**Four-station rotary laser welding workstation**

**Who and why**
- Battery makers weld a burst vent into each cell cover. They want one enclosed workstation that an operator loads by hand.
- We build to order for single customers, about 40 machines a year.

**The work**
- Cover: 148 x 40 x 3 mm, with the vent in a 24 x 14 mm recess at its centre.
- Mark each cover, find its seam, weld it, inspect it and read its code.
- One cover every 12 s. The operator needs 5 s to exchange a cover.
- Press the parts together with at least 350 N during the weld. Nitrogen: 15 L/min.
- Each station carries 4 kg.
- Accept welding optics up to 15 kg, with 460 to 640 mm from protective glass to work.

**Place and people**
- Passes a door 1.5 m wide and 2.2 m high, with roof accessories taken off. Depth up to 1.85 m.
- Up to 1,100 kg without laser sources, chiller and extractor, which stand outside.
- Loading height 850 to 1,100 mm. Foot room at least 600 wide, 240 deep and 540 mm high.
- Two shifts, 250 days a year, in a hall at 10 to 35 °C, with weld fume and spatter.

**Supplies**
- 380 V three-phase with neutral, 16 A. Up to 2.5 kW without the outside units.
- Compressed air at 5 bar, and nitrogen.
- Welding and marking lasers near 1,070 nm, both by fibre.

**Safety**
- Laser class 1 to EN 60825-1 while the operator loads.
- Hand distances to ISO 13855 at the turning table.

**Cost**
- Parts and labour up to €40,000 without the outside units. No tooling that 40 machines a year can't repay.

# The design

### What twelve seconds allow

Four jobs suit four stations: load at the front, mark at the right, weld at the rear, inspect at the left. The weld dwell needs:

- support and clamp: 0.4 s
- head shift from camera to beam: 135 mm / 250 mm/s = 0.54 s
- weld: 65 mm / 80 mm/s = 0.8 s
- release: 0.3 s

I allow 3 s, with ramps and the image. Two neighbouring fixtures then give (4 steps x 1 s + 2 welds x 3 s + 2 loads x 5 s) / 2 = 10 s a cover. So two fixtures are supplied, and all four stations have the holes.

At 12 s a cover and two steps a cover, two shifts make about 2.4 million steps a year.

### Main choices

| Question | Chosen | Rejected, and why |
|---|---|---|
| Turning the table | Cam indexer, which locks itself in dwell | Air-driven table with end stops: speeding up evenly for 0.75 s, it hits its buffers at 4.2 rad/s, with ½ x 4.9 x 4.2² = 43 J at every step. Direct-drive motor: holds the dial only by current, or by a brake on the dial itself |
| Place of the indexer | Hung under the bed | Standing on the bed: dial face at 1,154 mm, above the loading limit |
| Carrying the optics | Three slides on a column behind the dial | Slides overhead: the sheet hood can't carry them, so they need a portal across the 900 mm dial, on legs about 1 m high |
| Guarding the loader | Light curtain and two-hand start | Power door: 2 s more per load brings 10 s to 12 s, with nothing left |

### The dial and its drive

The dial is 900 mm across and 20 mm thick, with stations at radius 290. Large openings bring its inertia to about 2.4 kg m². Four 2.7 kg fixtures with 4 kg on each, plus hub and turret, make 4.9 kg m².

The cam moves the dial for 0.75 s of each 1 s step. On a modified sine, whose peak factor is 5.53, the torque reaches 4.9 x 5.53 x 1.57 / 0.75² = 76 N m, against 80 N m rated and 120 N m peak.

A rotary union in the dial's centre brings vacuum to the fixtures.

### Pressing without tipping the dial

A 32 mm cylinder gives 804 mm² x 0.5 MPa = 402 N. At radius 290 that would load the indexer with 117 N m at every weld. An air-locked support on a steel anvil therefore rises 3 mm to the dial and holds 800 N.

The clamp post stands behind the dial and reaches 235 mm forward. It is 20 mm plate with a 90 mm wide upright, and the load acts 92 mm beside its middle plane: 402 N x 235 mm / 27,000 mm³ + 402 N x 92 mm / 6,000 mm³ = 9.7 MPa in bending.

The copper mask has a 34 x 22 mm window round the vent recess. It rocks on two pins, so it seats evenly although the cylinder stands 58 mm aside. Nitrogen enters through the mask.

### Three slides from one set of pieces

The camera sits 135 mm beside the beam, so X travels ±150 mm. Y has ±100 mm, more than this cover needs. Z travels 300 mm and puts the protective glass 422 to 722 mm above the work.

The cost aim decides the construction. All three slides share saddle, nut block, end plates, size 15 rails and 16 mm screws. That makes 120 saddles a year instead of three kinds of 40.

- **Force:** 1.27 N m x 2π x 0.9 / 10 mm = 718 N on X and Y. Z has a 5 mm lead and gets 1,436 N. Optics, bracket and saddle weigh under 25 kg, or 245 N. The Z motor has a brake.
- **Rails:** with Y fully forward, 15 kg of optics hang 565 mm from the X slide's middle: 83 N m, or about 120 N m with column and bracket. Rails 100 mm apart see 120 / 0.1 / 2 = 600 N per block, plus about 150 N of weight. These blocks are rated near 11 kN.
- **Y motor:** in line, it would end 63 mm behind the weld, where Y can move the beam 100 mm back. A belt puts it beside the slide, and its guard stays 199 mm behind the weld.
- **Column:** its 20 mm plate alone would lean about 0.9 mm under the optics, so two 16 mm ribs back it.

### Keeping light and fume in

A folded shield closes the weld station to the front and both sides, 3 mm above the fixtures. The marking beam runs in telescoping tubes. The window is certified filter sheet of optical density 5 or more from 1,030 to 1,100 nm. Both laser stations have fume extraction.

Left open, the roof would let stray laser light out to the ceiling. A 900 x 890 mm sheet cover therefore overlaps its opening by 40 mm all round. Twelve screws hold it, so it comes off only with a tool, and upturned edges keep it flat between them.

### Materials and processes at 40 a year

| Pieces | Material | Process and what it asks |
|---|---|---|
| Base frame | S235 tube, mostly 50 x 50 x 4 | Sawn, welded; 18 bed pads faced together afterwards |
| Bed, 19 mm | S235 | Bought stress-relieved and milled, then laser-cut and ground |
| Skins, hood, doors | DC01, 1.5 mm | Laser or punch, then fold: no dedicated tools |
| Riser | S235 | Welded, then ground top and bottom |
| Dial, slides, column | 6061-T6 | Milled, anodised |
| Lanterns, bearing caps | 6061-T6 | Turned |
| Clamp post | S235, 20 mm | Laser-cut, foot ground |
| Mask | Copper | Milled; carries heat away from the seam |
| Sill, slide covers | 304 | Laser, fold; left unpainted |

Indexer, motors, rails, screws, optics, cylinder, valves and controls are bought.

### Cables and hoses

Leads that move with the slides run in three energy chains, 50 x 21 mm inside. Their bends have radii of 84 to 116 mm; the chain allows 75. Fibres, cooling water and fume hoses leave through a gripping port in the roof.

Stop button and door contacts take the torque off all drives, disable both lasers and vent the clamp. The light curtain stops only the dial.

### Assembly and service

1. Weld and coat the base; fit feet, electrics and lower doors.
2. Bolt indexer and anvil to the bed, and lower it onto the base.
3. Fit hub, dial, union and fixtures, then the clamp post.
4. Build riser, X, Y, column, Z and head; then clamp, shield and marker.
5. Lower the hood, add pods and sill, hang the upper doors, and screw on the roof cover.

Pinned joints between made pieces are aligned, screwed and reamed through both. The sealed scan head comes with its own pin holes, whose spacing scatters, and a diamond pin would forgive only 0.02 mm. So both pins stand in the head, and the upper one enters a slot in the head plate that forgives 1 mm either way. Side and rear doors open to the mechanism, and the backplate faces the lower rear doors. The 820 x 810 mm roof opening lets the fitter reach the door pivots.

### Check against the brief

- **12 s a cover:** 10 s calculated, but 12 s with the power door that the dial needs (see ISO 13855 below), which leaves nothing spare. Before release the times of door, ramps and image must be worked out, and those of marking and inspection, which must fit into the 3 s weld dwell; to be tested.
- **Mark, find seam, inspect, read:** equipment provided; to be tested.
- **350 N:** missed between vent and cover. The cylinder gives 402 N at a full 5 bar, which leaves 13% for friction and for pressure lost in the regulator, but the mask bears at least 4 mm outside the vent recess and presses only the cover. It needs a foot that presses the vent inside the seam, and the beam's way past the foot's arms has to be worked out; to be tested.
- **Nitrogen, 15 L/min:** the meter covers 2 to 25; shielding to be tested.
- **4 kg a station:** met, the torque peaks at 76 N m, and the drive's peak of 120 N m leaves room for seal friction.
- **Optics, 15 kg and 460 to 640 mm:** met, 422 to 722 mm with this lens.
- **Door:** met, 1,360 mm wide over the feet, 2,032 mm high with the mast socket left on.
- **Depth:** met, 1,644 mm from stop guard to rear sockets.
- **1,100 kg:** the pieces add up to an estimated 970 kg, which leaves 130 kg, and the power door still has to come out of that; to be weighed.
- **Loading height and foot room:** met, 962 mm; 725 x 272 x 603 mm.
- **380 V, 16 A, 2.5 kW:** inlet and breaker are rated 16 A; the power ratings add up to 2.39 kW before losses, for which only 0.11 kW is left. So 2.5 kW isn't shown until the draw over a cycle, losses included, is worked out; to be tested.
- **Two shifts, heat, fume and spatter:** oil-filled indexer, covered slides; the indexer's life at 2.4 million steps a year and the heat in the electrics at 35 °C are still to be worked out; to be tested.
- **Class 1:** missed. The roof is covered, but the loading slot is open, and with the glass 640 mm from the work, about 290 mm of beam under the lens stand above the shield. Before release the roof cover's joint must be measured with both lasers running, and the open loading slot with the marking laser running, as every second mark falls into a load. The welding laser may be enabled only while the power door (see ISO 13855 below), made laser-tight, shuts that slot; with two neighbouring fixtures no weld falls into a load, so this costs no further time.
- **Lasers near 1,070 nm, by fibre:** met, both heads take a fibre, and the window's filter covers 1,030 to 1,100 nm.
- **ISO 13855:** missed. The curtain is 39 mm from the dial's rim, which a hand at 2 m/s crosses in 0.02 s. The start buttons are about 150 mm away. I kept the short reach for loading; before release, the power door rejected above must come back behind the curtain, close off the dial between the pods from the front and above, and stay locked while it turns. It must close too softly to hurt a hand, and whether it clears gauges and touch panel when open is still to be checked. The model still lacks this door and its interlocks.
- **€40,000:** not costed; parts and labour, power door included, must be added up before release. Shared slide pieces, two fixtures and folded sheet serve it. Tooling is limited to jigs and standard press tools.

design.py (build123d, millimetres) builds the pieces and their assembly, and ends with product, the parts list, where each made piece names the folder of its shop programs. Its other words: bodies: what moves as one, the first standing still; joins: how the copies of a body hold; joints: a tree, each at 0 in the pose drawn; stops: copies that meet at the end of a range; couples: gears, screws, belts and cables; cables: drawn only; order: each copy with the way it comes from, and how far; show: about six seconds of the product at work; carries: the load of its use; yearly: how many are made in a year; spec: the ratings, loads, sizes and flows of such a product; drives: what moves each axis; tools: tool points with their payload; tolerances: datums, sizes and fits that matter, by piece. Part 1 of 6:

FILE: design.py
"""Four-station rotary laser welder: a cabinet with an indexed dial, a weld clamp and a scanning head on three slides."""

import itertools
import math
from collections import defaultdict
from contextlib import contextmanager

from build123d import *


RIGHT, LEFT, BACK, FRONT, UP, DOWN = (1, 0, 0), (-1, 0, 0), (0, 1, 0), (0, -1, 0), (0, 0, 1), (0, 0, -1)
ORIGIN = [(0, 0, 0)]
CUT = Mode.SUBTRACT
PITCH = {3: 0.5, 4: 0.7, 5: 0.8, 6: 1, 8: 1.25, 10: 1.5, 12: 1.75, 16: 2}
CLEAR = {3: 3.4, 4: 4.5, 5: 5.5, 6: 6.6, 8: 9, 10: 11, 12: 13.5}  # ISO 273, medium
COUNTERBORE = {3: 6.5, 4: 8, 5: 10, 6: 11, 8: 15, 10: 18}


def both(value):
    return (-value, value)


def span(size, middle=0):
    return (middle - size / 2, middle + size / 2)


def grid(*axes):
    """Every point made of the given x, y and z values."""
    return list(itertools.product(*([v] if isinstance(v, (int, float)) else v for v in axes)))


def ring(diameter, angles, z):
    return [(diameter / 2 * math.cos(math.radians(a)), diameter / 2 * math.sin(math.radians(a)), z) for a in angles]


def onto(points, x=None, y=None, z=None):
    """The same pattern on another face."""
    return [tuple(old if new is None else new for old, new in zip(p, (x, y, z))) for p in points]


def seen(place, points):
    """A pattern of one piece in the coordinates of the piece that carries it."""
    return [tuple((place * Pos(*p)).position) for p in points]


# ---- Cabinet
WIDTH, DEPTH, HEIGHT = 1310, 1580, 2000
HALF = WIDTH / 2
SHEET, BEND_R = 1.5, 1.5
FOLD = SHEET + BEND_R
INSIDE = HALF - SHEET
BASE_Z, BED_TOP, BED_T = 115, 804, 19
BED_Z = BED_TOP - BED_T
KNEE_X, KNEE_DEPTH, KNEE_TOP = (-411, 314), 272, 603
HOOD_Y, HOOD_CHAMFER, ROOF_Y, HOOD_FLANGE = 322, 56, 396, 32
MOUTH_W, MOUTH_TOP = 898, 1242
SKYLIGHT_X, SKYLIGHT_Y, SKYLIGHT_LIP = span(820), (548, 1358), 20
# In the roof cover's frame y points up. Its screws pass the mast's doubler.
ROOF_COVER, ROOF_COVER_AT = (900, 890, 15), Pos(0, sum(SKYLIGHT_Y) / 2, HEIGHT) * Rot(90, 0, 0)
ROOF_COVER_SCREWS = grid(both(430), 0, (-425, -142, 142, 425)) + grid(both(143), 0, both(425))
PORTS, PORT_D = grid(both(548), 1470, HEIGHT), 100
PORT_WAYS = {"fume": ((-22, 12), 40), "marker fume": ((22, 12), 40), "water": ((-24, -26), 16), "fibre": ((0, -34), 10), "marker": ((24, -26), 10)}
TIE_BAR = (429, 1350)
HOOK_HOLES = [(453, 1603), (431, 1572), (475, 1572)]
HOOD_SIDE_SCREWS = grid(both(HALF - 18), (400, 1480), BED_TOP + SHEET)
HOOD_REAR_SCREWS = grid(both(590), DEPTH - 18, BED_TOP + SHEET)
# In a wall's frame x runs along it, y into the cabinet and z up.
RIGHT_WALL = Pos(HALF, 0, 0) * Rot(0, 0, 90)
LEFT_WALL = Pos(-HALF, 0, 0) * Rot(0, 0, -90)
REAR_WALL = Pos(0, DEPTH, 0) * Rot(0, 0, 180)

# ---- Welded base frame
TUBE, BEARER, LIGHT_TUBE, TIE_TUBE = (50, 50, 4, 6), (50, 40, 4, 6), (30, 30, 3, 4.5), (20, 20, 2, 3)  # width, height, wall, corner
POST, STILE = TUBE[0], LIGHT_TUBE[0]
POST_X, POST_Y = INSIDE - POST / 2, (SHEET + POST / 2, DEPTH - SHEET - POST / 2)
CROSS_L, SIDE_L = 2 * POST_X - POST, POST_Y[1] - POST_Y[0] - POST
BED_PAD, RIVET_NUT_D = (50, 35, 10), 9
FRAME_TOP, SKIN_TOP = BED_Z - BED_PAD[2], BED_Z - 1  # the bed lies on its milled pads only
RAIL_TOP, HEADER_Z, BEARER_Z = BASE_Z + POST, FRAME_TOP - POST, FRAME_TOP - BEARER[1]
KNEE_POST_X = (KNEE_X[0] - SHEET - POST / 2, KNEE_X[1] + SHEET + POST / 2)
PANEL_POST_X, PANEL_POST_Y = 445, 1230
FLOOR_RAIL_Y = (KNEE_DEPTH + SHEET + POST / 2, DEPTH / 2, PANEL_POST_Y)
BEARER_Y = (POST_Y[0], 358, 930, PANEL_POST_Y)
BED_SCREW_X = (-580, -330, 330, 580)
FLOOR_INSET = 47
LIFTING_EYES, BED_EARTH = grid(both(430), (200, 1380), 0), grid(400, 1480, 0)

# ---- Feet and casters
PAD, MID_PAD, PAD_T = 160, 80, 10
FOOT_INSET, FOOT_D, FOOT_SOLE = 19.5, 92, 12
CASTER_AT = Pos(-32, 32, 0)
CASTER_SCREWS = grid(both(30), both(30), -4)

# ---- Doors: each opening is (width, height)
DOOR_GAP, DOOR_DEPTH = 2, 22
RAIL_T, BAR_T, JAMB_W = 8, 5, 20
PIVOT_IN, PIVOT_DEEP, DOOR_STUD_IN, BOND_IN = 30, 13, 55, 100
BOND_DEEP = POST + 2 * SHEET - PIVOT_DEEP
HOOD_OPENING, HOOD_DOOR_Y, HOOD_DOOR_Z = (860, 920), 938, 1376
REAR_OPENING = (1060, 920)
BASE_OPENING, BASE_DOOR_Y, BASE_DOOR_Z = (1000, HEADER_Z - RAIL_TOP), 606, (HEADER_Z + RAIL_TOP) / 2
PC_OPENING, PC_DOOR_X = (236, 510), (KNEE_POST_X[1] + POST_X) / 2
PC_DOOR_Z = RAIL_TOP + PC_OPENING[1] / 2
PC_WINDOW_X, PC_WINDOW_Z = span(120, 25), span(334)
POD_OPENING, POD_DOOR_Y, POD_DOOR_Z = (240, 374), 161, 231
LATCH_IN, POD_LATCH_IN, PULL_IN = 50, 38, 46
LATCH_CUT, PULL_CUT, SPINDLE_Z = (24, 92), (34, 106), 32
CAM_Y, CAM_T, CAM_REACH = DOOR_DEPTH + STILE + 0.6, 4, 48
DOOR_LAP, CATCH_Z, CATCH_Y = 14, 200, 19
CATCH_SCREWS, ACTUATOR_STUDS = grid(STILE / 2, 0, span(30, CATCH_Z)), grid(0, DOOR_DEPTH / 2, both(23))
LOUVRE_L, LOUVRE_W, LOUVRE_H, LOUVRE_IN = 176, 24, 10, 275
LOUVRE_Z = [-219 + 77 * k for k in range(6)]

# ---- Keyboard drawer
DRAWER_AT, DRAWER_W, DRAWER_H = Pos(sum(KNEE_X) / 2, 0, 682), 600, 86
TRAY_W, TRAY_D, TRAY_Z = 560, 300, (-36, 22)
RUNNER_T, DRAWER_TRAVEL = 12.7, 200
RUNNER_SCREWS = grid(0, (50, 260), 0)

# ---- Service fittings in the right wall: pockets are (width, height, depth)
FAN_AT, FAN_CUT = Pos(1360, 0, 654), 136
SMALL_POCKET, LARGE_POCKET = (86, 86, 40), (216, 194, 78)
GAUGE_POCKET_AT, ISOLATOR_POCKET_AT, AIR_POCKET_AT = Pos(1300, 0, 457), Pos(1430, 0, 457), Pos(1365, 0, 271)
ISOLATOR_STEM = [(0, -18), (7, -18), (7, -15), (4, -15), (4, 6), (0, 6)]
INLETS = grid((12, 76), LARGE_POCKET[2], -76)
AIR_UNIT_SCREWS = grid((-20, 60), LARGE_POCKET[2] + SHEET, 40)
REAR_SOCKETS, INLET_AT = grid(-555, 0, (220, 280, 440, 500, 560)), Pos(-555, 0, 360)
INLET_SCREWS, INLET_D, INLET_DEPTH = grid(both(35), 0, both(35)), 76, 55

# ---- Pods, sill and controls
POD_W, POD_H, POD_R = 175, 460, 40
POD_X = HALF - POD_W / 2
BUTTON_HOLE = 22.3  # IEC 60947-5-1
BEZEL_H, SELECTOR_H, START_H = 20, 14, 28
CONTACT_L = 45
POD_BUTTONS = grid(0, 0, (283, 193, 108))
POD_SCREWS = grid(both(POD_W / 2 - 16), HOOD_Y - SHEET, (25, 230, 435))
POD_PASSAGE = grid(0, HOOD_Y, 60)
CURTAIN_Y, CURTAIN_SLOT_W, CURTAIN_SLOT_Z = 56, 42, (118, 443)
CURTAIN, CURTAIN_Z = 30, (95, 372)
CURTAIN_X = HALF - POD_W + SHEET + 1 + CURTAIN
BRACKET_T = 6
CURTAIN_SCREWS, CURTAIN_FOOT_SCREWS = grid(BRACKET_T, 0, (140, 330)), grid(28, both(12), BRACKET_T)
SILL_W, SILL_H, SILL_SLOPE = WIDTH - 2 * POD_W - 3, 124, 46
SILL_SCREWS = grid((-470, -388, -219, 0, 219, 470), 0, 34)
SILL_HOLE = grid(358, 0, 34)
SILL_POSTS = grid(both(393), 146, SILL_H)
SILL_PROPS = grid(0, 70, SILL_H) + grid(both(440), 295, SILL_H)  # under the narrow middle and the wings, where the operator leans
SILL_BACKER_T = 5
SILL_POST_H = SILL_H - SHEET - SILL_BACKER_T
SILL_RAIL, SILL_RAIL_T, SILL_POST_D, SILL_POST_THREAD = 50, 5, 20, (6, 14)
STARTS = [Pos(x, SILL_SLOPE / 2, SILL_H - SILL_SLOPE / 2) * Rot(45, 0, 0) for x in both(300)]
START_SCREWS, START_COVER, START_SEAM = grid(both(29), both(21), 0), (66, 50), 0.4
WINDOW_X, WINDOW_Z, WINDOW_T = span(950), (1090, 1268), 5
WINDOW_GRADE = "laser filter to EN 12254, optical density 5 or more from 1030 to 1100 nm, with batch certificate"
WINDOW_STUDS = grid((-460, -230, 0, 230, 460), 0, 1256)
SIDE_STRIP_X, SIDE_STUD_Z = both(463), (1110, 1185)
ALL_WINDOW_STUDS = WINDOW_STUDS + grid(SIDE_STRIP_X, 0, SIDE_STUD_Z)
GAUGES, GAUGE_CUT = grid([132 * (k - 2.5) for k in range(6)], HOOD_Y, 1302), 31
MONITOR, VIEWER, TOUCH_PANEL = (410, 333), (220, 178), (220, 160)
SCREENS = {"Monitor": (225, 1633, MONITOR), "Camera screen": (-305, 1745, VIEWER), "Touch panel": (-305, 1505, TOUCH_PANEL)}
SCREEN_LIP, SCREEN_DEPTH, STRAP_T = 10, 40, 6
VESA = grid(both(37.5), SCREEN_DEPTH, 0)  # VESA 75

# ---- Signal tower and fibre mast
TOWER_AT, TOWER_D, TOWER_BASE_H, TOWER_TIER = Pos(-560, 495, HEIGHT), 52, 200, 55
TOWER_SCREWS = ring(54, (80, 200, 320), 5)
MAST_AT = Pos(0, 1475, HEIGHT) * Rot(0, 0, 45)
MAST_D, MAST_WALL, MAST_H, MAST_BORE = 38, 2, 388, 38.6
SOCKET_D, SOCKET_H, COLLAR_D, COLLAR_H, COLLAR_GROOVE = 66, 32, 68, 16, (2, 1)
SOCKET_SCREWS, DOUBLER_T = ring(52, range(45, 360, 90), 0), 5
ARCH_R, ARCH_DEEP, ARCH_W, ARCH_T, ARCH_ANGLE = 245, 47, 40, 2, 37

# ---- Dial: its patterns are those of the front station, z from the dial's underside
DIAL_Y, DIAL_Z, DIAL_D, DIAL_T, DIAL_BORE = 545, 915, 900, 20, 175
STATION_R = 290
STATIONS = [Rot(0, 0, a) for a in range(0, 360, 90)]
ROUND_OPENING_D, ROUND_OPENING_R = 218, 310
DIAL_SLOTS = [(span(130), span(30, -410)), (span(42, -66), span(75, -283.5)), (span(42, 66), span(75, -283.5))]
FIXTURE_SCREWS = grid(both(87), (-200, -362), DIAL_T)
FIXTURE_DOWELS = grid(both(87), (-216, -346), DIAL_T)
FIXTURE_PINS = FIXTURE_DOWELS[::3]  # one of 8 and one of 6, so that a fixture goes on one way only
SPARE_TAPS = grid((-65, 0, 65), -381, DIAL_T)
DIAL_OUTER_SCREWS = ring(328, [a + b for a in range(45, 360, 90) for b in both(8.5)], DIAL_T)
DIAL_INNER_SCREWS = ring(268, range(30, 360, 60), DIAL_T)
DIAL_DOWELS = ring(272, (0, 180), DIAL_T)
BRIDGE_AT, BRIDGE_L, BRIDGE_W, BRIDGE_T = Pos(0, 0, DIAL_T) * Rot(0, 0, -45), 235, 95, 12
BRIDGE_SCREWS = grid(both(103), 0, BRIDGE_T)
UNION_SCREWS = ring(44, range(45, 360, 90), BRIDGE_T)

# ---- Dial drive, z from the bed's underside
INDEXER_AT = Pos(0, DIAL_Y, BED_Z)
INDEXER_X, INDEXER_Y, INDEXER_H, INDEXER_NECK = span(300), (-150, 270), 200, 230
INDEXER_SCREWS, INDEXER_DOWELS = grid(both(128), (-128, 248), 0), grid(both(128), 60, 0)
# The indexer comes with its pin holes. Its left pin and its spigot locate; the pins that clock stand in slots that point at those.
INDEXER_PIN_DEPTH, PIN_SLOT_W, PIN_SLOT_PLAY = 12, 8.04, 2
BUSH_AT, BUSH_D, BUSH_L = INDEXER_DOWELS[1:], 15, 17
BUSH_HEAD_D, BUSH_HEAD_H, BUSH_FLATS = 18, 3, 16  # outside to DIN 172
CAM_AXIS = (0, 140, -100)
GEAR_MOTOR_X = INDEXER_X[0]
GEAR_MOTOR_SCREWS = grid(GEAR_MOTOR_X - 10, span(124, CAM_AXIS[1]), span(60, CAM_AXIS[2]))
DWELL_X = INDEXER_X[1] + 9
DWELL_SCREWS = grid(DWELL_X, span(16, CAM_AXIS[1]), CAM_AXIS[2])
DWELL_SWITCH_AT = Pos(INDEXER_X[1], CAM_AXIS[1], CAM_AXIS[2] + 58) * Rot(0, 0, -90)
HUB_D, HUB_T, HUB_BORE = 360, 20, 120
OUTPUT_Z = DIAL_Z - HUB_T - BED_Z
HUB_SCREWS, HUB_DOWELS = ring(156, [22.5 + 45 * k for k in range(8)], HUB_T), ring(196, (90, 270), HUB_T)
HUB_PIN = HUB_DOWELS[:1]
UNION_H, UNION_GAP, UNION_KEY = 90, 2, 6
HOME_DOG, HOME_BRACKET_T = grid(0, 165, 0), 3  # a steel screw head under the hub passes 2 over the home switch
HOME_AT, HOME_BRACKET_H = Pos(0, DIAL_Y, BED_TOP) * Pos(*HOME_DOG[0]), 73
HOME_SCREWS = grid(both(12), 38, HOME_BRACKET_T)
ANVIL_D, ANVIL_H, ANVIL_THREAD, SUPPORT_THREAD = 50, 55, (10, 20), (16, 15)
SUPPORT_AT, SUPPORT_D, SUPPORT_H, SUPPORT_LIFT = Pos(0, DIAL_Y + STATION_R, BED_TOP + ANVIL_H), 40, 45, 3

# ---- Fixture and work
FIXTURE_X, FIXTURE_Y, FIXTURE_T = span(200), (-374, -188), 30
WORK, NEST_DEPTH = (148, 40, 3), 6
NEST, NEST_R, LEAD_IN_H, LEAD_IN_ANGLE = (WORK[0] + 0.4, WORK[1] + 0.4), 3.2, 4, 30
MASK_WAY, FINGER_WAY = 84, (30, 26, 7)
VACUUM_X, VACUUM_Z = 63, 12
VACUUM_PORT = grid(FIXTURE_X[1], -STATION_R, VACUUM_Z)

# ---- Slides: x along the travel toward the motor, z up from the base's underside
LONG_STROKE, SHORT_STROKE = 300, 200
SLIDE_W, SLIDE_H, SLIDE_BASE_H, TROUGH_W, TROUGH_FLOOR = 150, 100, 35, 64, 10
GUIDE, GUIDE_Y, BLOCK_TOP, SCREW_Z = 15, 50, 63, 40  # size 15 profile rail, ISO 12090
BLOCK_W, RAIL_SHOULDER, BLOCK_SHOULDER = 34, 3, 4
BLOCKS, BLOCK_SCREWS = grid(both(45), both(GUIDE_Y), SLIDE_BASE_H), grid(both(13), both(13), BLOCK_TOP - SLIDE_BASE_H)
SADDLE_L, SADDLE_W, SADDLE_TOP, WING_Y = 160, 170, 78, 56
MOUNT_ALONG, MOUNT_ACROSS, MOUNT_FAR = 72, 67, 200
BASE_DOWELS = grid(both(MOUNT_ALONG), 0, TROUGH_FLOOR)
SADDLE_DOWELS = grid(0, both(MOUNT_ALONG), SLIDE_H)
NUT_BLOCK_L, NUT_D = 40, 28  # DIN 69051
NUT_SCREWS = [(NUT_BLOCK_L / 2, y, SCREW_Z + z) for y, z, _ in ring(38, range(45, 360, 90), 0)]
NUT_BLOCK_SCREWS, NUT_BLOCK_DOWELS = grid(both(12), both(22), BLOCK_TOP), grid(0, both(21), BLOCK_TOP)
END_W, END_TOP_W, END_H, END_T, BEARING_PLATE_T = 140, 88, 92, 15, 22
END_SCREWS, END_DOWELS = grid(0, both(41) + both(61), 26), grid(0, both(51), 11)
MOTOR_SCREWS = ring(70, range(45, 360, 90), 0)  # 60 mm servo flange with a 50 pilot
SERVO_L, BRAKE_SERVO_L, LANTERN_D, LANTERN_L = 118, 151, 84, 62
# The cap's spigot is 1 longer than the room above the outer rings, so that its screws clamp them and not its flange. Z is from the plate's face.
CAP_OUTSIDE, CAP_BORE = [(13.49, -2), (13.99, -1.5), (13.99, 1), (24.99, 1), (24.99, 6.5), (24.49, 7)], 23
CAP_SCREWS = ring(39, range(0, 360, 90), CAP_OUTSIDE[-1][1])
LANTERN_INSIDE = [(25.5, LANTERN_L), (25, LANTERN_L - 0.5), (25, 0.5), (25.5, 0)]
# The Y motor lies beside its slide, out of the beam's reach: two HTD 5M pulleys of 20 teeth and a belt of 375.
BELT_CENTRES, BELT_W, BELT_TAKE_UP, PULLEY_D, PULLEY_HUB, PULLEY_Z = 137.5, 15, 6, 30.7, 8, 20
MOTOR_PLATE_X, MOTOR_PLATE_H, MOTOR_PLATE_T, GUARD_DEPTH = (-40, 180), 76, 10, 44
GUARD_SCREWS = grid(MOTOR_PLATE_X, both(20), MOTOR_PLATE_T / 2)
GUARD_AT = Pos(sum(MOTOR_PLATE_X) / 2, 0, GUARD_DEPTH) * Rot(-90, 0, 0)
OVERRUN, BUMPER_L, BUMPERS = 12, 8, grid(0, both(38), 72)
COVER_W, COVER_T, COVER_LIP, COVER_SCREW_Y = 106, 2, 14, both(38)
SWITCH_Z, SWITCH_T, HOME_BEFORE_LIMIT = 18, 8, 48
SWITCH_SCREWS = grid(both(8), SWITCH_T, 0)
FLAG_L, FLAG_T, FLAG_SCREWS = 36, 3, grid(both(12), SADDLE_W / 2, 74)

# ---- Riser, column and head
STACK_Y, RISER_H, RISER_T = 1300, 160, 14.5
RISER_TUBE, RISER_TUBE_X = (100, 100, 5, 10), both(136)
RISER_SCREWS = grid((-260, 260), both(90), RISER_T)
RISER_DOWELS = grid(both(266), 0, RISER_T)
COLUMN_Y, COLUMN_T, COLUMN_H, COLUMN_FOOT_T, COLUMN_FOOT_Y = 29, 20, 520, 20, (-80, 110)
Z_MIDDLE = 291
RIB_X, RIB_T = both(40), 16
RIB_SCREWS = grid(RIB_X, COLUMN_Y, (70, 270, 470))
RIB_FOOT_SCREWS = grid(RIB_X, (68, 96), 0)
COLUMN_FOOT_SCREWS = grid((-58, 0, 58), COLUMN_Y + COLUMN_T / 2, 0)
COLUMN_FOOT_DOWELS, COLUMN_EDGE_DOWELS = grid(both(MOUNT_ALONG), 0, 0), grid(both(38), COLUMN_Y + COLUMN_T / 2, COLUMN_FOOT_T)
COLUMN_DOWELS = grid(0, COLUMN_Y, span(2 * MOUNT_ALONG, Z_MIDDLE))
X_AT = Location(Plane((0, STACK_Y, BED_TOP + RISER_H), x_dir=LEFT, z_dir=UP))
Y_AT = X_AT * Pos(0, 0, SLIDE_H) * Rot(0, 0, 90)
COLUMN_AT = Pos(0, STACK_Y, BED_TOP + RISER_H + 2 * SLIDE_H)
Z_AT = COLUMN_AT * Location(Plane((0, COLUMN_Y, Z_MIDDLE), x_dir=UP, z_dir=FRONT))
BRACKET_AT = COLUMN_AT * Pos(0, COLUMN_Y - SLIDE_H, Z_MIDDLE + LONG_STROKE / 2)
WELD_Y = DIAL_Y + STATION_R
HEAD_W, HEAD_D, HEAD_H, HEAD_RISE = 165, 150, 160, 155
HEAD_AT = Pos(0, WELD_Y, BRACKET_AT.position.Z + HEAD_RISE)
HEAD_BACK = WELD_Y + HEAD_D / 2 - BRACKET_AT.position.Y
PLATE_T, ARM_T, ARM_X = 15, 12, both(45)
ARM_ROOT_SCREWS, ARM_TIP_SCREWS = grid(ARM_X, 0, (-45, 0, 45)), grid(ARM_X, HEAD_BACK, (185, 235))
ARM_ROOT_DOWELS, ARM_TIP_DOWELS = grid(ARM_X, -PLATE_T, both(28)), grid(ARM_X, HEAD_BACK + PLATE_T, (200, 250))
HEAD_DOWELS = grid(0, HEAD_D / 2, (35, 105))
HEAD_SCREWS, WATER_X = grid(both(60), HEAD_D / 2, (20, 100)), (56, 72)
BRACKET_DOWELS = grid(both(MOUNT_ALONG), 0, 0)
MIRRORS = {"X": Pos(0, 35, 80) * Rot(0, 0, 45), "Y": Pos(0, 0, 80) * Rot(0, -90, 0) * Rot(0, 0, 45)}
SIGHT_SCREWS, SIGHT_X, SIGHT_T = grid(-73, both(35), 0), -135, 10
HANGER_Y, HANGER_T = HEAD_D / 2 + PLATE_T, 3
HANGER_SCREWS, KNIFE_SCREWS = grid(both(15), HANGER_Y, 15), grid(both(35), HANGER_Y, -100)
CAMERA_SCREWS, RING_LIGHT_SCREWS = grid(both(16), both(16), 0), ring(72, range(0, 360, 90), 0)
COLLIMATOR_AT, COLLIMATOR_L = Pos(HEAD_W / 2, 35, 80), 190
FIBRE_D, FIBRE_BEND, FIBRE_CLAMP = 10, 110, (20, 34, 28)
FIBRE_CLAMP_AT = COLLIMATOR_AT * Pos(COLLIMATOR_L + 15, 0, 0)
FIBRE_CLAMP_SCREWS, FIBRE_ARM_SCREWS = grid(0, both(11), FIBRE_CLAMP[2] / 2), grid(61, HANGER_Y, (35, 53))

# ---- Clamp, camera stand and marker
STAND_W, STAND_T, STAND_FOOT, STAND_FOOT_T = 90, 20, 90, 15
STAND_SCREWS, STAND_FOOT_SCREWS = grid(both(28), 0, 0), grid(both(32), both(32), STAND_FOOT_T)
STAND_DOWELS, STAND_FOOT_DOWELS = grid(both(13), 0, STAND_FOOT_T), grid(0, both(32), 0)
CYLINDER_STROKE, CLAMP_STROKE = 30, 25  # the work stops the mask before the piston bottoms
CYLINDER_W, CYLINDER_D, CYLINDER_Z, ROD_X = 112, 48, (12, 97), -58
PRESS_AT, MASK_L, MASK_W, MASK_T, MASK_GAP = Pos(0, WELD_Y, BED_TOP), 70, 50, 14, 1
PRESS_Z = DIAL_Z + DIAL_T + FIXTURE_T - NEST_DEPTH + WORK[2] + CLAMP_STROKE + MASK_T + MASK_GAP - BED_TOP
PRESS_W, MASK_Z = 84, PRESS_Z - MASK_GAP - MASK_T / 2
CYLINDER_AT = Pos(ROD_X, 0, PRESS_Z + PLATE_T) * Rot(0, 0, 90)
CYLINDER_SCREWS, PRESS_SCREWS = grid(both(22), CYLINDER_D / 2, (30, 75)), grid(both(22), both(12), 0)
CLAMP_REACH, NECK_Z = 235, (176, 246)
CLAMP_AT = PRESS_AT * Pos(ROD_X - (CYLINDER_D + STAND_T) / 2, CLAMP_REACH, 0) * Rot(0, 0, 90)
MASK_PINS, MASK_PORT = grid(0, span(PRESS_W), MASK_Z), grid(-21, MASK_W / 2, MASK_Z)
METER_Z, METER_DEPTH, METER_SCREWS = (40, 130), 30, grid(0, -STAND_T / 2, (60, 120))
NOZZLE_D, NOZZLE_X = 40, (40, 130)
NOZZLE_Z, NOZZLE_SCREWS = PRESS_Z + PLATE_T + 3 + NOZZLE_D / 2, grid(50, both(32), PRESS_Z + PLATE_T)
CAMERA_STAND_AT, CAMERA_POST_H = Pos(-475, DIAL_Y + 52, BED_TOP) * Rot(0, 0, 90), 525
CAMERA_AT = Pos(-52, STATION_R - 475, CAMERA_POST_H)
MARKER_AT, MARKER_Z, MARKER_LIFT = Pos(530, DIAL_Y + 113, BED_TOP), 545, 100
LIFT_SCREWS = grid(both(48), both(48), 15)
CARRIAGE_SCREWS = grid(both(30), -48, span(70, MARKER_Z))
MARKER_SCREWS = grid((-185, -70), -48, span(70, MARKER_Z))
READER_Z = CAMERA_POST_H - 28
READER_SCREWS = grid(both(15), -STAND_T / 2, READER_Z)
# The marking beam runs in a telescope of two tubes, whose skirt clears the fixtures by 3.
BEAM_AT = Pos(STATION_R - MARKER_AT.position.X, DIAL_Y - MARKER_AT.position.Y, MARKER_Z - 50)
BEAM_TUBE, SHROUD_TUBE, SHROUD_SPIGOT = (100, 2, 217), (110, 3, 216), (NOZZLE_D, 2, 50)  # diameter, wall, length
BEAM_FLANGE_T, BEAM_SCREWS = 3, grid(both(41), both(41), 0)
SHROUD_REACH, SKIRT_T, SKIRT_Z = 212, 6, DIAL_Z + DIAL_T + FIXTURE_T + 3 - BED_TOP
SHROUD_STAND_AT = Pos(STATION_R + SHROUD_REACH, DIAL_Y, BED_TOP) * Rot(0, 0, 90)
SHROUD_AT, SHROUD_PORT = Pos(0, SHROUD_REACH, SKIRT_Z + SKIRT_T) * Rot(0, 0, -35), (51, 0, 55)
# The weld shield hangs on the clamp post's left face and clears the fixtures as the skirt does. X and Y are its inner faces, from the weld.
SHIELD_T, SHIELD_X, SHIELD_Y, SHIELD_TOP = 2, (ROD_X - CYLINDER_D / 2 - STAND_T, 205), (-63, 190), 511
SHIELD_LIP, SHIELD_FLOOR, SHIELD_HEEL_Y, SHIELD_CHAMFER = 30, 120, 90, 200
SHIELD_SCREWS = grid(SHIELD_X[0], -35, 266) + grid(SHIELD_X[0], (45, 165), 193)
SHIELD_PORTS, SHIELD_PORT_D, SHIELD_HOSE_W = grid(SHIELD_X[0], (-18, 0, 18), 343), 12, NOZZLE_D + 6
STANDS = {"Clamp post": CLAMP_AT, "Camera post": CAMERA_STAND_AT, "Shroud post": SHROUD_STAND_AT}

# ---- Electrics: the backplate's x runs to the left, its devices stand toward -y
LOOM_X, LOOM_Y, FRONT_PASSAGE_Y, SIDE_PASSAGE_Y, CLAMP_PASSAGE, PASSAGE_D = 550, 1455, 450, 1130, (-250, 1080), 80
BED_PASSAGES = grid(-LOOM_X, (SIDE_PASSAGE_Y, LOOM_Y), BED_TOP) + grid(both(LOOM_X), FRONT_PASSAGE_Y, BED_TOP) + grid(*CLAMP_PASSAGE, BED_TOP)
SLEEVE_BORE, SLEEVE_H = 54, 20
LOOM_OFFSET, BED_CLAMPS = 32, grid(-300, LOOM_Y, BED_T)
BACKPLATE_W, BACKPLATE_H, BACKPLATE_T = 940, 520, 4
BACKPLATE_AT = Pos(0, PANEL_POST_Y + POST / 2 + BACKPLATE_T, (RAIL_TOP + BEARER_Z) / 2) * Rot(0, 0, 180)
BACKPLATE_SCREWS = grid(both(PANEL_POST_X), 0, both(230))
DRIVE_Z, DRIVE_H, DIN_Z = 135, 170, -130
SERVO_X, INVERTER_X, SCANNER_SUPPLY_X = (380, 310, 240), 130, 0
DRIVE_SCREWS = grid(0, -4, both(DRIVE_H / 2 + 7))
DUCT_SCREWS, DIN_SCREWS, EARTH_STUD = grid(both(300), -2, 0), grid(both(400), -1, 0), grid(-405, 0, -235)
DUCT_SLOTS = range(-408, 409, 12)
PANEL_UNITS = {"Servo drive": (45, DRIVE_H, 150), "Inverter": (80, DRIVE_H, 150), "Scanner supply": (100, DRIVE_H, 50), "Breaker": (72, 84, 78),
               "Contactor": (45, 80, 94), "Control supply": (63, 125, 120), "PLC": (180, 90, 86), "Safety relay": (45, 100, 118),
               "Control breaker": (36, 84, 78), "Terminal strip": (200, 56, 60)}  # width, height, depth
BOARD_AT, BOARD_L, BOARD_W, BOARD_T = Pos(-180, BACKPLATE_T - 12, DRIVE_Z) * Rot(90, 0, 0), 100, 70, 1.6
BOARD_SCREWS = grid(both(BOARD_L / 2 - 5), both(BOARD_W / 2 - 5), BOARD_T)
BOARD_PLUGS = {"supply": (-32, -27), "z release": (-2, -27), "dial release": (26, -27), "z brake": (-2, 27), "dial brake": (26, 27)}
PC_AT, PC_SCREWS = Pos(PC_DOOR_X, 290, RAIL_TOP + SHEET), grid(both(98), both(150), 2)
VALVES_AT, VALVE_SCREWS, VALVE_X = Pos(400, 1050, RAIL_TOP + SHEET), grid(both(94), 0, 2), range(-72, 73, 18)
VALVES_L, VALVE_H = 168, 70
DUMP_AT, DUMP_W, DUMP_SCREWS = Pos(320, 1135, RAIL_TOP + SHEET), 70, grid(both(45), 0, 2)

# ---- Energy chains: in the frame of a chain's end x points to the bend and z away from the seat
CHAIN_W, CHAIN_H, CHAIN_INSIDE, CHAIN_END_L = 66, 28, (50, 21), 40
CHAIN_SCREWS = grid(0, both(29), CHAIN_H)
CHAIN_X, CHAIN_SHEET, CHAIN_TRAY_Z, CHAIN_SHELF_Z = 130, 3, 32, 102
CHAIN_TRAY_AT, CHAIN_TRAY_SCREWS = Pos(Y_AT.position), grid(-SLIDE_W / 2, (-130, 0), 12)
CHAIN_PLATE_X, CHAIN_PLATE_SCREWS = (53, CHAIN_X + CHAIN_W / 2 + 3), grid(62, 0, both(12))
SHELF_AT, TIE_PLATE_AT, FIXED_PLATE_AT = [Pos(0, COLUMN_Y + COLUMN_T, z) * Rot(0, turn, 0) for z, turn in ((62, 180), (450, 180), (Z_MIDDLE + 40, 0))]
MOVING_PLATE_AT = Pos(0, -PLATE_T, 40) * Rot(180, 0, 0)
ON_CHAIN_PLATE = Location(Plane((CHAIN_X, CHAIN_SHEET, 0), x_dir=DOWN, z_dir=BACK))
CHAIN_ENDS = {  # fixed, moving: they face each other at mid-stroke
    "x": [Location(Plane((0, LOOM_Y, z), x_dir=RIGHT, z_dir=way)) for z, way in ((BED_TOP, UP), (Y_AT.position.Z, DOWN))],
    "y": [at * Pos(-CHAIN_X, 0, z) * Rot(0, 0, -90) for at, z in ((CHAIN_TRAY_AT, CHAIN_TRAY_Z), (COLUMN_AT, CHAIN_SHELF_Z))],
    "z": [COLUMN_AT * FIXED_PLATE_AT * ON_CHAIN_PLATE, BRACKET_AT * MOVING_PLATE_AT * ON_CHAIN_PLATE * Rot(0, 0, 180)]}
# The bend rolls half as far as the slide, and leaves one link straight at the buffers.
CHAIN_LEG = {axis: (stroke / 2 + OVERRUN) / 2 + 30 for axis, stroke in zip("xyz", (LONG_STROKE, SHORT_STROKE, LONG_STROKE))}


# ======== Features, each added to the part that is being built

def facing(point, way):
    return Location(Plane(point, z_dir=way))


def block(xs, ys, zs, mode=Mode.ADD):
    (x0, x1), (y0, y1), (z0, z1) = sorted(xs), sorted(ys), sorted(zs)
    with Locations((x0, y0, z0)):
        Box(x1 - x0, y1 - y0, z1 - z0, align=Align.MIN, mode=mode)


def raised(sketch, axis, ends, mode=Mode.ADD):
    """Extrudes a sketch, drawn in the two other coordinates, between two values along the axis."""
    plane, way = {"x": (Plane.YZ, RIGHT), "y": (Plane.XZ, BACK), "z": (Plane.XY, UP)}[axis]
    extrude(Pos(Vector(way) * min(ends)) * (plane * sketch), max(ends) - min(ends), dir=way, mode=mode)


def slab(axis, xs, ys, zs, radius, mode=Mode.ADD):
    """A block whose edges along the axis are rounded."""
    sides = {"x": xs, "y": ys, "z": zs}
    ends = sides.pop(axis)
    us, vs = sides.values()
    with BuildSketch() as outline:
        with Locations((sum(us) / 2, sum(vs) / 2)):
            RectangleRounded(abs(us[1] - us[0]), abs(vs[1] - vs[0]), radius)
    raised(outline.sketch, axis, ends, mode)


def prism(axis, corners, ends, mode=Mode.ADD, radius=0):
    with BuildSketch() as outline:
        Polygon(*corners, align=None)
        if radius:
            fillet(outline.vertices(), radius)
    raised(outline.sketch, axis, ends, mode)


def turned(profile, point=(0, 0, 0), way=UP, mode=Mode.ADD):
    """Revolves a profile of (radius, height) corners."""
    with BuildSketch(Plane.XZ) as section:
        Polygon(*profile, align=None)
    revolve(facing(point, way) * section.sketch, Axis(point, way), mode=mode)


def boss(points, way, diameter, length, mode=Mode.ADD):
    with Locations(*[facing(p, way) for p in points]):
        Cylinder(diameter / 2, length, align=(Align.CENTER, Align.CENTER, Align.MIN), mode=mode)


def hexagon(flats, ends, mode=Mode.ADD):
    with BuildSketch() as outline:
        RegularPolygon(flats / 2, 6, major_radius=False)
    raised(outline.sketch, "z", ends, mode)


def holes(points, way, diameter, depth):
    boss(points, way, diameter, depth, CUT)


def tapped(points, way, size, depth):
    """Blind threads, drilled three pitches deeper. A thread right through is a hole of its major diameter."""
    holes(points, way, size, depth)
    holes(points, way, size - PITCH[size], depth + 3 * PITCH[size])


def counterbored(points, way, size, depth, sunk=None):
    holes(points, way, CLEAR[size], depth)
    holes(points, way, COUNTERBORE[size], sunk or size + 1)


def slots(points, width, play, depth, angle=0):
    """Slots at this angle to x, cut upward."""
    with BuildSketch(*[Plane(p) for p in points]) as outline:
        SlotCenterToCenter(play, width, rotation=angle)
    extrude(outline.sketch, depth, mode=CUT)


def seat(point, way, diameter, depth):
    """An H7 bore with a lead-in of 0.5."""
    r = diameter / 2
    turned([(0, 0), (r + 0.5, 0), (r, 0.5), (r, depth), (0, depth)], point, way, CUT)


def folded(axis, path, ends, thickness=SHEET, radius=BEND_R):
    """Bent sheet. The path is one of its faces, with sharp corners; the metal lies to its left."""
    corners = [Vector(*p) for p in path]
    ways = [(b - a).normalized() for a, b in zip(corners, corners[1:])]
    normals = [Vector(-w.Y, w.X) for w in ways]
    mitres = [(a + b) / (1 + a.dot(b)) for a, b in zip(normals[:1] + normals, normals + normals[-1:])]
    others = [p + m * thickness for p, m in zip(corners, mitres)]
    with BuildSketch() as section:
        Polygon(*corners, *reversed(others), align=None)
        for k in range(1, len(corners) - 1):
            outer, inner = (corners[k], others[k]) if ways[k - 1].cross(ways[k]).Z > 0 else (others[k], corners[k])
            fillet(section.vertices().sort_by_distance(inner)[0], radius)
            fillet(section.vertices().sort_by_distance(outer)[0], radius + thickness)
    raised(section.sketch, axis, ends)


def pan(width, height, depth, section=None):
    """A sheet with its face at y = 0 and four flanges toward +y."""
    (x0, x1), (z0, z1) = span(width), span(height)
    folded("z", section or [(x0, depth), (x0, 0), (x1, 0), (x1, depth)], span(height - 2 * FOLD))
    folded("x", [(depth, z1), (0, z1), (0, z0), (depth, z0)], span(width - 2 * FOLD))


def opening(size, x=0, z=0, y=0):
    """A rectangular cut-out in a wall sheet."""
    block(span(size[0], x), (y, y + SHEET), span(size[1], z), CUT)


def tube(axis, section, length):
    """A hollow section about its middle."""
    width, height, wall, corner = section
    with BuildSketch() as outline:
        RectangleRounded(width, height, corner)
        RectangleRounded(width - 2 * wall, height - 2 * wall, corner - wall, mode=CUT)
    raised(outline.sketch, axis, span(length))


def snap_body(size, depth):
    """The body of a panel fitting, with play in its cut-out."""
    block(span(size[0] - 0.4), (0, depth), span(size[1] - 0.4))


def barbs(size, length):
    """Spring catches on a panel fitting, which lock behind the sheet above and below its cut-out."""
    for side in both(1):
        edge = side * size[1] / 2
        prism("x", [(SHEET, edge - side), (SHEET, edge + side * 0.7), (SHEET + 6, edge - side)], span(length))


# ======== Base frame

def pivots(size, middle=0, inset=PIVOT_IN):
    """Where a pair of doors in an opening of this size turns, or the places at another inset."""
    return span(size[0] - 2 * (DOOR_GAP + inset), middle)


def plain_tube(axis, section, length):
    with BuildPart() as part:
        tube(axis, section, length)
    return part.part


def door_rail(length, size, middle=0, count=2, foot=False):
    """A frame rail with holes for the rivet nuts of pivots and earth screws, along both edges so that it serves either hand, below or above."""
    xs = [x for inset in (PIVOT_IN, BOND_IN) for x in pivots(size, middle, inset)[-count:]]
    with BuildPart() as part:
        tube("x", TUBE, length)
        holes(grid(xs, both(POST / 2 + SHEET - PIVOT_DEEP), POST / 2), DOWN, RIVET_NUT_D, TUBE[2])
        if foot:
            holes(grid(0, 0, -POST / 2), UP, 20, TUBE[2])
    return part.part


def strike(length):
    """The post that a pair of doors closes on, tapped M3 on both sides for magnetic catches."""
    with BuildPart() as part:
        tube("z", LIGHT_TUBE, length)
        holes(CATCH_SCREWS, LEFT, 3, STILE)
    return part.part


def make_corner_post():
    return plain_tube("z", TUBE, FRAME_TOP - BASE_Z)


def make_knee_post():
    return plain_tube("z", TUBE, BEARER_Z - BASE_Z)


def make_side_post():
    return plain_tube("z", TUBE, BASE_OPENING[1])


def make_panel_post():
    with BuildPart() as part:
        tube("z", TUBE, BEARER_Z - RAIL_TOP)
        holes(onto(BACKPLATE_SCREWS[:2], x=0, y=POST / 2), FRONT, RIVET_NUT_D, TUBE[2])
    return part.part


def make_side_rail():
    return door_rail(SIDE_L, BASE_OPENING, BASE_DOOR_Y - DEPTH / 2, foot=True)


def make_rear_rail():
    return door_rail(CROSS_L, BASE_OPENING)


def make_pc_door_rail():
    return door_rail(POST_X - KNEE_POST_X[1] - POST, PC_OPENING, count=1)


def make_front_rail():
    return plain_tube("x", TUBE, POST_X + KNEE_POST_X[0] - POST)


def make_knee_rail():
    return plain_tube("y", TUBE, FLOOR_RAIL_Y[0] - POST_Y[0] - POST)


def make_floor_rail():
    return plain_tube("x", TUBE, CROSS_L)


def make_bed_bearer():
    with BuildPart() as part:
        tube("x", BEARER, CROSS_L)
        holes(grid(BED_SCREW_X, 0, BEARER[1] / 2), DOWN, CLEAR[10], BEARER[2])
    return part.part


def make_bed_pad():
    with BuildPart() as part:
        block(span(BED_PAD[0]), span(BED_PAD[1]), (0, BED_PAD[2]))
        holes(ORIGIN, UP, 8, BED_PAD[2])
    return part.part


def stile(length):
    """A flat bar behind the sheet edge that an open door stops on."""
    with BuildPart() as part:
        Box(BAR_T, JAMB_W, length)
    return part.part


def make_base_stile():
    return stile(BASE_OPENING[1])


def make_base_strike():
    return strike(BASE_OPENING[1])


def make_pc_door_strike():
    return plain_tube("z", LIGHT_TUBE, PC_OPENING[1])


def make_corner_pad():
    with BuildPart() as part:
        slab("z", span(PAD), span(PAD), (0, PAD_T), 5)
        holes(grid(PAD / 2 - FOOT_INSET, FOOT_INSET - PAD / 2, 0), UP, 16, PAD_T)
        holes(onto(seen(CASTER_AT, CASTER_SCREWS), z=0), UP, 8, PAD_T)
    return part.part


def make_middle_pad():
    with BuildPart() as part:
        slab("z", span(POST), span(MID_PAD), (0, PAD_T), 5)
        holes(ORIGIN, UP, 16, PAD_T)
    return part.part


# ======== Base sheets

def floor_posts():
    """The middle of each upright that passes the floor sheet."""
    strike_x = HALF - DOOR_DEPTH - STILE / 2
    jamb_y = BASE_DOOR_Y + (BASE_OPENING[0] + POST) / 2 + 1
    return {"Corner post": grid(both(POST_X), POST_Y), "Side post": grid(both(POST_X), jamb_y),
            "Knee post": grid(KNEE_POST_X, POST_Y[0]), "Panel post": grid(both(PANEL_POST_X), PANEL_POST_Y),
            "Base strike": grid(both(strike_x), BASE_DOOR_Y) + [(0, DEPTH - DOOR_DEPTH - STILE / 2)],
            "PC door strike": [(KNEE_POST_X[1] + (POST + STILE) / 2, DOOR_DEPTH + STILE / 2)]}


def make_floor_sheet():
    with BuildPart() as part:
        block(both(HALF - FLOOR_INSET), (FLOOR_INSET, DEPTH - FLOOR_INSET), (0, SHEET))
        block((KNEE_X[0] - 8, KNEE_X[1] + 8), (0, KNEE_DEPTH + 8), (0, SHEET), CUT)
        for x, y in itertools.chain(*floor_posts().values()):
            block(span(POST + 10, x), span(POST + 10, y), (0, SHEET), CUT)
        holes(onto(seen(PC_AT, PC_SCREWS) + seen(VALVES_AT, VALVE_SCREWS) + seen(DUMP_AT, DUMP_SCREWS), z=0), UP, 3.2, SHEET)
    return part.part


def make_front_skin():
    with BuildPart() as part:
        block(both(INSIDE), (0, SHEET), (BASE_Z, SKIN_TOP))
        block(KNEE_X, (0, SHEET), (BASE_Z, KNEE_TOP), CUT)
        opening(PC_OPENING, PC_DOOR_X, PC_DOOR_Z)
        opening((DRAWER_W + 2 * DOOR_GAP, DRAWER_H + 2 * DOOR_GAP), DRAWER_AT.position.X, DRAWER_AT.position.Z)
    return part.part


def make_right_skin():
    with BuildPart() as part:
        block((0, DEPTH), (0, SHEET), (BASE_Z, SKIN_TOP))
        opening(BASE_OPENING, BASE_DOOR_Y, BASE_DOOR_Z)
        for size, at in (((FAN_CUT, FAN_CUT), FAN_AT), (SMALL_POCKET, GAUGE_POCKET_AT), (SMALL_POCKET, ISOLATOR_POCKET_AT), (LARGE_POCKET, AIR_POCKET_AT)):
            opening(size, at.position.X, at.position.Z)
    return part.part


def make_left_skin():
    with BuildPart() as part:
        block((-DEPTH, 0), (0, SHEET), (BASE_Z, SKIN_TOP))
        opening(BASE_OPENING, -BASE_DOOR_Y, BASE_DOOR_Z)
    return part.part


def make_rear_skin():
    with BuildPart() as part:
        block(both(INSIDE), (0, SHEET), (BASE_Z, SKIN_TOP))
        opening(BASE_OPENING, 0, BASE_DOOR_Z)
        holes(REAR_SOCKETS, BACK, 25.5, SHEET)
        holes(seen(INLET_AT, ORIGIN), BACK, INLET_D + 1, SHEET)
        holes(seen(INLET_AT, INLET_SCREWS), BACK, CLEAR[4], SHEET)
    return part.part


def make_knee_liner():
    left, right = KNEE_X
    with BuildPart() as part:
        folded("z", [(left, SHEET), (left, KNEE_DEPTH), (right, KNEE_DEPTH), (right, SHEET)], (0, KNEE_TOP - BASE_Z))
    return part.part


def make_knee_roof():
    with BuildPart() as part:
        block((KNEE_X[0] - SHEET, KNEE_X[1] + SHEET), (SHEET, KNEE_DEPTH + SHEET), (0, SHEET))
    return part.part


def pocket(size):
    """A recess behind the wall sheet, its floor at y = depth."""
    (x0, x1), (z0, z1), depth = span(size[0]), span(size[1]), size[2]
    folded("z", [(x0, SHEET), (x0, depth), (x1, depth), (x1, SHEET)], span(size[1] - 2 * BEND_R))
    folded("x", [(SHEET, z1), (depth, z1), (depth, z0), (SHEET, z0)], span(size[0] - 2 * BEND_R))


def make_gauge_pocket():
    with BuildPart() as part:
        pocket(SMALL_POCKET)
        opening((GAUGE_CUT, GAUGE_CUT), y=SMALL_POCKET[2])
    return part.part


def make_isolator_pocket():
    with BuildPart() as part:
        pocket(SMALL_POCKET)
        holes(grid(0, SMALL_POCKET[2], 0), BACK, BUTTON_HOLE, SHEET)
    return part.part


def make_air_pocket():
    with BuildPart() as part:
        pocket(LARGE_POCKET)
        holes(INLETS, BACK, 20.5, SHEET)
        holes(AIR_UNIT_SCREWS, FRONT, CLEAR[5], SHEET)
        slab("y", span(100, 20), span(2 * SHEET, LARGE_POCKET[2]), span(24), 10, CUT)  # for the air unit's rear ports
    return part.part


def make_drawer_guide():
    x, floor = TRAY_W / 2 + RUNNER_T + SHEET, KNEE_TOP + SHEET - DRAWER_AT.position.Z
    with BuildPart() as part:
        folded("y", [(-x, 25), (-x, floor), (x, floor), (x, 25)], (DOOR_DEPTH + 2, TRAY_D + 5))
        holes(onto(RUNNER_SCREWS, x=-x), RIGHT, CLEAR[4], 2 * x)
    return part.part

def make_drawer_tray():
    (x0, x1), (z0, z1) = span(TRAY_W), TRAY_Z
    with BuildPart() as part:
        folded("y", [(x0, z1), (x0, z0), (x1, z0), (x1, z1)], (SHEET, TRAY_D - FOLD))
        folded("x", [(SHEET, z0), (TRAY_D, z0), (TRAY_D, z1)], span(TRAY_W - 2 * FOLD))
        holes(onto(RUNNER_SCREWS, x=x0), RIGHT, CLEAR[4], TRAY_W)
    return part.part


def make_drawer_front():
    with BuildPart() as part:
        pan(DRAWER_W, DRAWER_H, DOOR_DEPTH)
        opening(PULL_CUT[::-1])
    return part.part


# ======== Doors: one with a latch is hinged at its right, one with a pull at its left

def leaf(size, count):
    return (size[0] - (count + 1) * DOOR_GAP) / count, size[1] - 2 * DOOR_GAP


def louvres(hand):
    """Middles (x, z) of a base door's louvres."""
    return grid(hand * (LOUVRE_IN - leaf(BASE_OPENING, 2)[0] / 2), LOUVRE_Z)


def actuator_at(width, hand):
    """On the flange where two leaves meet, with x into the leaf."""
    return Pos(-hand * width / 2, 0, CATCH_Z) * Rot(0, 90 - 90 * hand, 0)


def door(size, count, hand, grip_in=LATCH_IN):
    """In a pair the leaf with the pull has a lip behind the other, so that one lock shuts both."""
    width, height = leaf(size, count)
    (x0, x1), lip = span(width), DOOR_DEPTH - SHEET
    section = [(x0, lip), (x0, 0), (x1, 0), (x1, DOOR_DEPTH)] if hand > 0 else [(x0, DOOR_DEPTH), (x0, 0), (x1, 0), (x1, lip), (x1 + DOOR_LAP, lip)]
    with BuildPart() as part:
        pan(width, height, DOOR_DEPTH, section if count == 2 else None)
        if count == 2:
            holes(seen(actuator_at(width, hand), ACTUATOR_STUDS), (hand, 0, 0), 4, SHEET)
        holes(grid(hand * (width / 2 - PIVOT_IN), PIVOT_DEEP, -height / 2), UP, 8.3, height)
        if size != POD_OPENING:  # an earth stud, wherever there is more than 24 V behind the door
            holes(grid(hand * (width / 2 - DOOR_STUD_IN), PIVOT_DEEP, height / 2), DOWN, 4, SHEET)
        opening(LATCH_CUT if hand > 0 else PULL_CUT, hand * (grip_in - width / 2))
    return part.part


def louvred_door(hand, grip_in):
    with BuildPart() as part:
        add(door(BASE_OPENING, 2, hand, grip_in))
        for y, mode in ((0, Mode.ADD), (SHEET, CUT)):
            with Locations(*[Pos(x, y - LOUVRE_H / 2, z) * Rot(0, 0, 180) for x, z in louvres(hand)]):
                Wedge(LOUVRE_L, LOUVRE_H, LOUVRE_W, LOUVRE_H, 0, LOUVRE_L - LOUVRE_H, 0, mode=mode)
    return part.part


def make_base_latch_door():
    return louvred_door(1, LATCH_IN)


def make_base_pull_door():
    return louvred_door(-1, PULL_IN)


def make_hood_latch_door():
    return door(HOOD_OPENING, 2, 1)


def make_hood_pull_door():
    return door(HOOD_OPENING, 2, -1, PULL_IN)


def make_rear_latch_door():
    return door(REAR_OPENING, 2, 1)


def make_rear_pull_door():
    return door(REAR_OPENING, 2, -1, PULL_IN)


def make_pod_door():
    return door(POD_OPENING, 1, 1, POD_LATCH_IN)


def make_pc_door():
    with BuildPart() as part:
        add(door(PC_OPENING, 1, 1))
        slab("y", PC_WINDOW_X, (0, SHEET), PC_WINDOW_Z, 24, CUT)
    return part.part


def make_pc_window():
    (x0, x1), (z0, z1), lap = PC_WINDOW_X, PC_WINDOW_Z, 12
    with BuildPart() as part:
        slab("y", (x0 - lap, x1 + lap), (SHEET, SHEET + 3), (z0 - lap, z1 + lap), 30)
    return part.part


def make_latch_cam():
    with BuildPart() as part:
        slab("y", (-CAM_REACH, 10), (0, CAM_T), span(20), 8)
        block(span(8.2), (0, CAM_T), span(8.2), CUT)
    return part.part


# ======== Hood

def pod_at(side):
    return Pos(side * POD_X, 0, BED_TOP)


def make_hood_front():
    with BuildPart() as part:
        folded("x", [(ROOF_Y, HEIGHT), (HOOD_Y + HOOD_CHAMFER, HEIGHT), (HOOD_Y, HEIGHT - HOOD_CHAMFER), (HOOD_Y, BED_TOP)], both(INSIDE))
        slab("y", span(MOUTH_W), (HOOD_Y, HOOD_Y + SHEET), (BED_Z, MOUTH_TOP), 12, CUT)
        for x, z, (width, height) in SCREENS.values():
            opening((width - 2 * SCREEN_LIP, height - 2 * SCREEN_LIP), x, z, HOOD_Y)
        for x, y, z in GAUGES:
            opening((GAUGE_CUT, GAUGE_CUT), x, z, y)
        holes(onto(ALL_WINDOW_STUDS, y=HOOD_Y), BACK, 4, SHEET)
        for side in both(1):
            holes(seen(pod_at(side), onto(POD_SCREWS, y=HOOD_Y)), BACK, CLEAR[5], SHEET)
            holes(seen(pod_at(side), POD_PASSAGE), BACK, 40, SHEET)
    return part.part


def make_roof():
    (x0, x1), (y0, y1), lip, relief = SKYLIGHT_X, SKYLIGHT_Y, -SKYLIGHT_LIP, SKYLIGHT_LIP + 1
    with BuildPart() as part:
        block(both(INSIDE), (ROOF_Y, DEPTH - SHEET), (-SHEET, 0))
        block((x0 - FOLD, x1 + FOLD), (y0 - FOLD, y1 + FOLD), (-SHEET, 0), CUT)
        folded("x", [(y0, lip), (y0, 0), (y0 + lip, 0)], SKYLIGHT_X)
        folded("x", [(y1 - lip, 0), (y1, 0), (y1, lip)], SKYLIGHT_X)
        for path in ([(x0, lip), (x0, 0), (x0 + lip, 0)], [(x1 - lip, 0), (x1, 0), (x1, lip)]):
            folded("y", path, (y0 + relief, y1 - relief))  # the side lips end short of the corners
        holes(onto(PORTS, z=0), DOWN, PORT_D, SHEET)
        holes(onto(seen(ROOF_COVER_AT, ROOF_COVER_SCREWS), z=0), DOWN, 6.4, SHEET)
        holes(onto(seen(TOWER_AT, TOWER_SCREWS), z=0), DOWN, CLEAR[4], SHEET)
        holes(onto(seen(TOWER_AT, ORIGIN), z=0), DOWN, 16, SHEET)
        holes(onto(seen(MAST_AT, SOCKET_SCREWS), z=0), DOWN, CLEAR[6], SHEET)
    return part.part


def make_roof_cover():  # keeps laser light in; its upturned edges hold it flat on the roof between the screws
    with BuildPart() as part:
        pan(*ROOF_COVER)
        holes(ROOF_COVER_SCREWS, BACK, CLEAR[5], SHEET)
    return part.part


def hood_side(side):
    path = [(side * (HALF - HOOD_FLANGE), BED_TOP), (side * HALF, BED_TOP), (side * HALF, HEIGHT)]
    with BuildPart() as part:
        folded("y", path[::side], (HOOD_Y, DEPTH))
        prism("x", [(HOOD_Y, HEIGHT - HOOD_CHAMFER), (HOOD_Y + HOOD_CHAMFER, HEIGHT), (HOOD_Y, HEIGHT)], both(HALF), CUT)
        block(both(HALF), span(HOOD_OPENING[0], HOOD_DOOR_Y), span(HOOD_OPENING[1], HOOD_DOOR_Z), CUT)
        for y in (HOOD_Y, DEPTH):
            block(both(HALF), span(4, y), (BED_TOP, BED_TOP + FOLD + 1), CUT)
        if side > 0:
            holes([(HALF, y, z) for y, z in HOOK_HOLES], LEFT, CLEAR[4], SHEET)
        holes([p for p in HOOD_SIDE_SCREWS if p[0] * side > 0], DOWN, CLEAR[8], SHEET)
    return part.part


def make_hood_right():
    return hood_side(1)


def make_hood_left():
    return hood_side(-1)


def make_hood_rear():
    with BuildPart() as part:
        folded("x", [(DEPTH - HOOD_FLANGE, BED_TOP), (DEPTH, BED_TOP), (DEPTH, HEIGHT)], both(INSIDE))
        for x in both(HALF):
            block(span(2 * HOOD_FLANGE + 2, x), (DEPTH - HOOD_FLANGE, DEPTH), (BED_TOP, BED_TOP + FOLD + 1), CUT)
        opening(REAR_OPENING, 0, HOOD_DOOR_Z, DEPTH - SHEET)
        holes(HOOD_REAR_SCREWS, DOWN, CLEAR[8], SHEET)
    return part.part


def frame_rail(size, overrun):
    """The flat bar at the top or bottom of a door frame, tapped M6 for the pivots and M4 for earth wires."""
    with BuildPart() as part:
        block(span(size[0] + 2 * overrun), span(STILE), span(RAIL_T))
        holes(grid(pivots(size), PIVOT_DEEP - SHEET - STILE / 2, RAIL_T / 2), DOWN, 6, RAIL_T)
        if size != POD_OPENING:
            holes(grid(pivots(size, inset=BOND_IN), 0, RAIL_T / 2), DOWN, 4, RAIL_T)
    return part.part


def make_hood_door_rail():
    return frame_rail(HOOD_OPENING, BAR_T + 1)


def make_rear_door_rail():
    return frame_rail(REAR_OPENING, BAR_T + 1)


def make_hood_stile():
    return stile(HOOD_OPENING[1])


def make_tie_bar():  # braces the side walls and carries the front looms
    return plain_tube("x", TIE_TUBE, 2 * INSIDE)


def make_mast_doubler():  # spreads a knock on the mast from the roof's lip to the rear wall
    with BuildPart() as part:
        slab("z", span(160), (SKYLIGHT_Y[1] + 2 * FOLD, DEPTH - SHEET), (-DOUBLER_T, 0), 5)
        holes(onto(seen(MAST_AT, SOCKET_SCREWS), z=0), DOWN, CLEAR[6], DOUBLER_T)
    return part.part


def make_hood_strike():
    return strike(HOOD_OPENING[1])


def make_amber_window():  # certified laser filter sheet, not tinted glazing
    with BuildPart() as part:
        slab("y", WINDOW_X, (0, WINDOW_T), WINDOW_Z, 4)
        holes(ALL_WINDOW_STUDS, BACK, 6, WINDOW_T)
    return part.part


def make_window_strip():
    with BuildPart() as part:
        slab("y", WINDOW_X, (0, SHEET), (MOUTH_TOP + 2, WINDOW_Z[1]), 2)
        holes(WINDOW_STUDS, BACK, CLEAR[4], SHEET)
    return part.part


def make_side_strip():
    with BuildPart() as part:
        slab("y", span(24), (0, SHEET), (WINDOW_Z[0], MOUTH_TOP), 2)
        holes(grid(0, 0, SIDE_STUD_Z), BACK, CLEAR[4], SHEET)
    return part.part
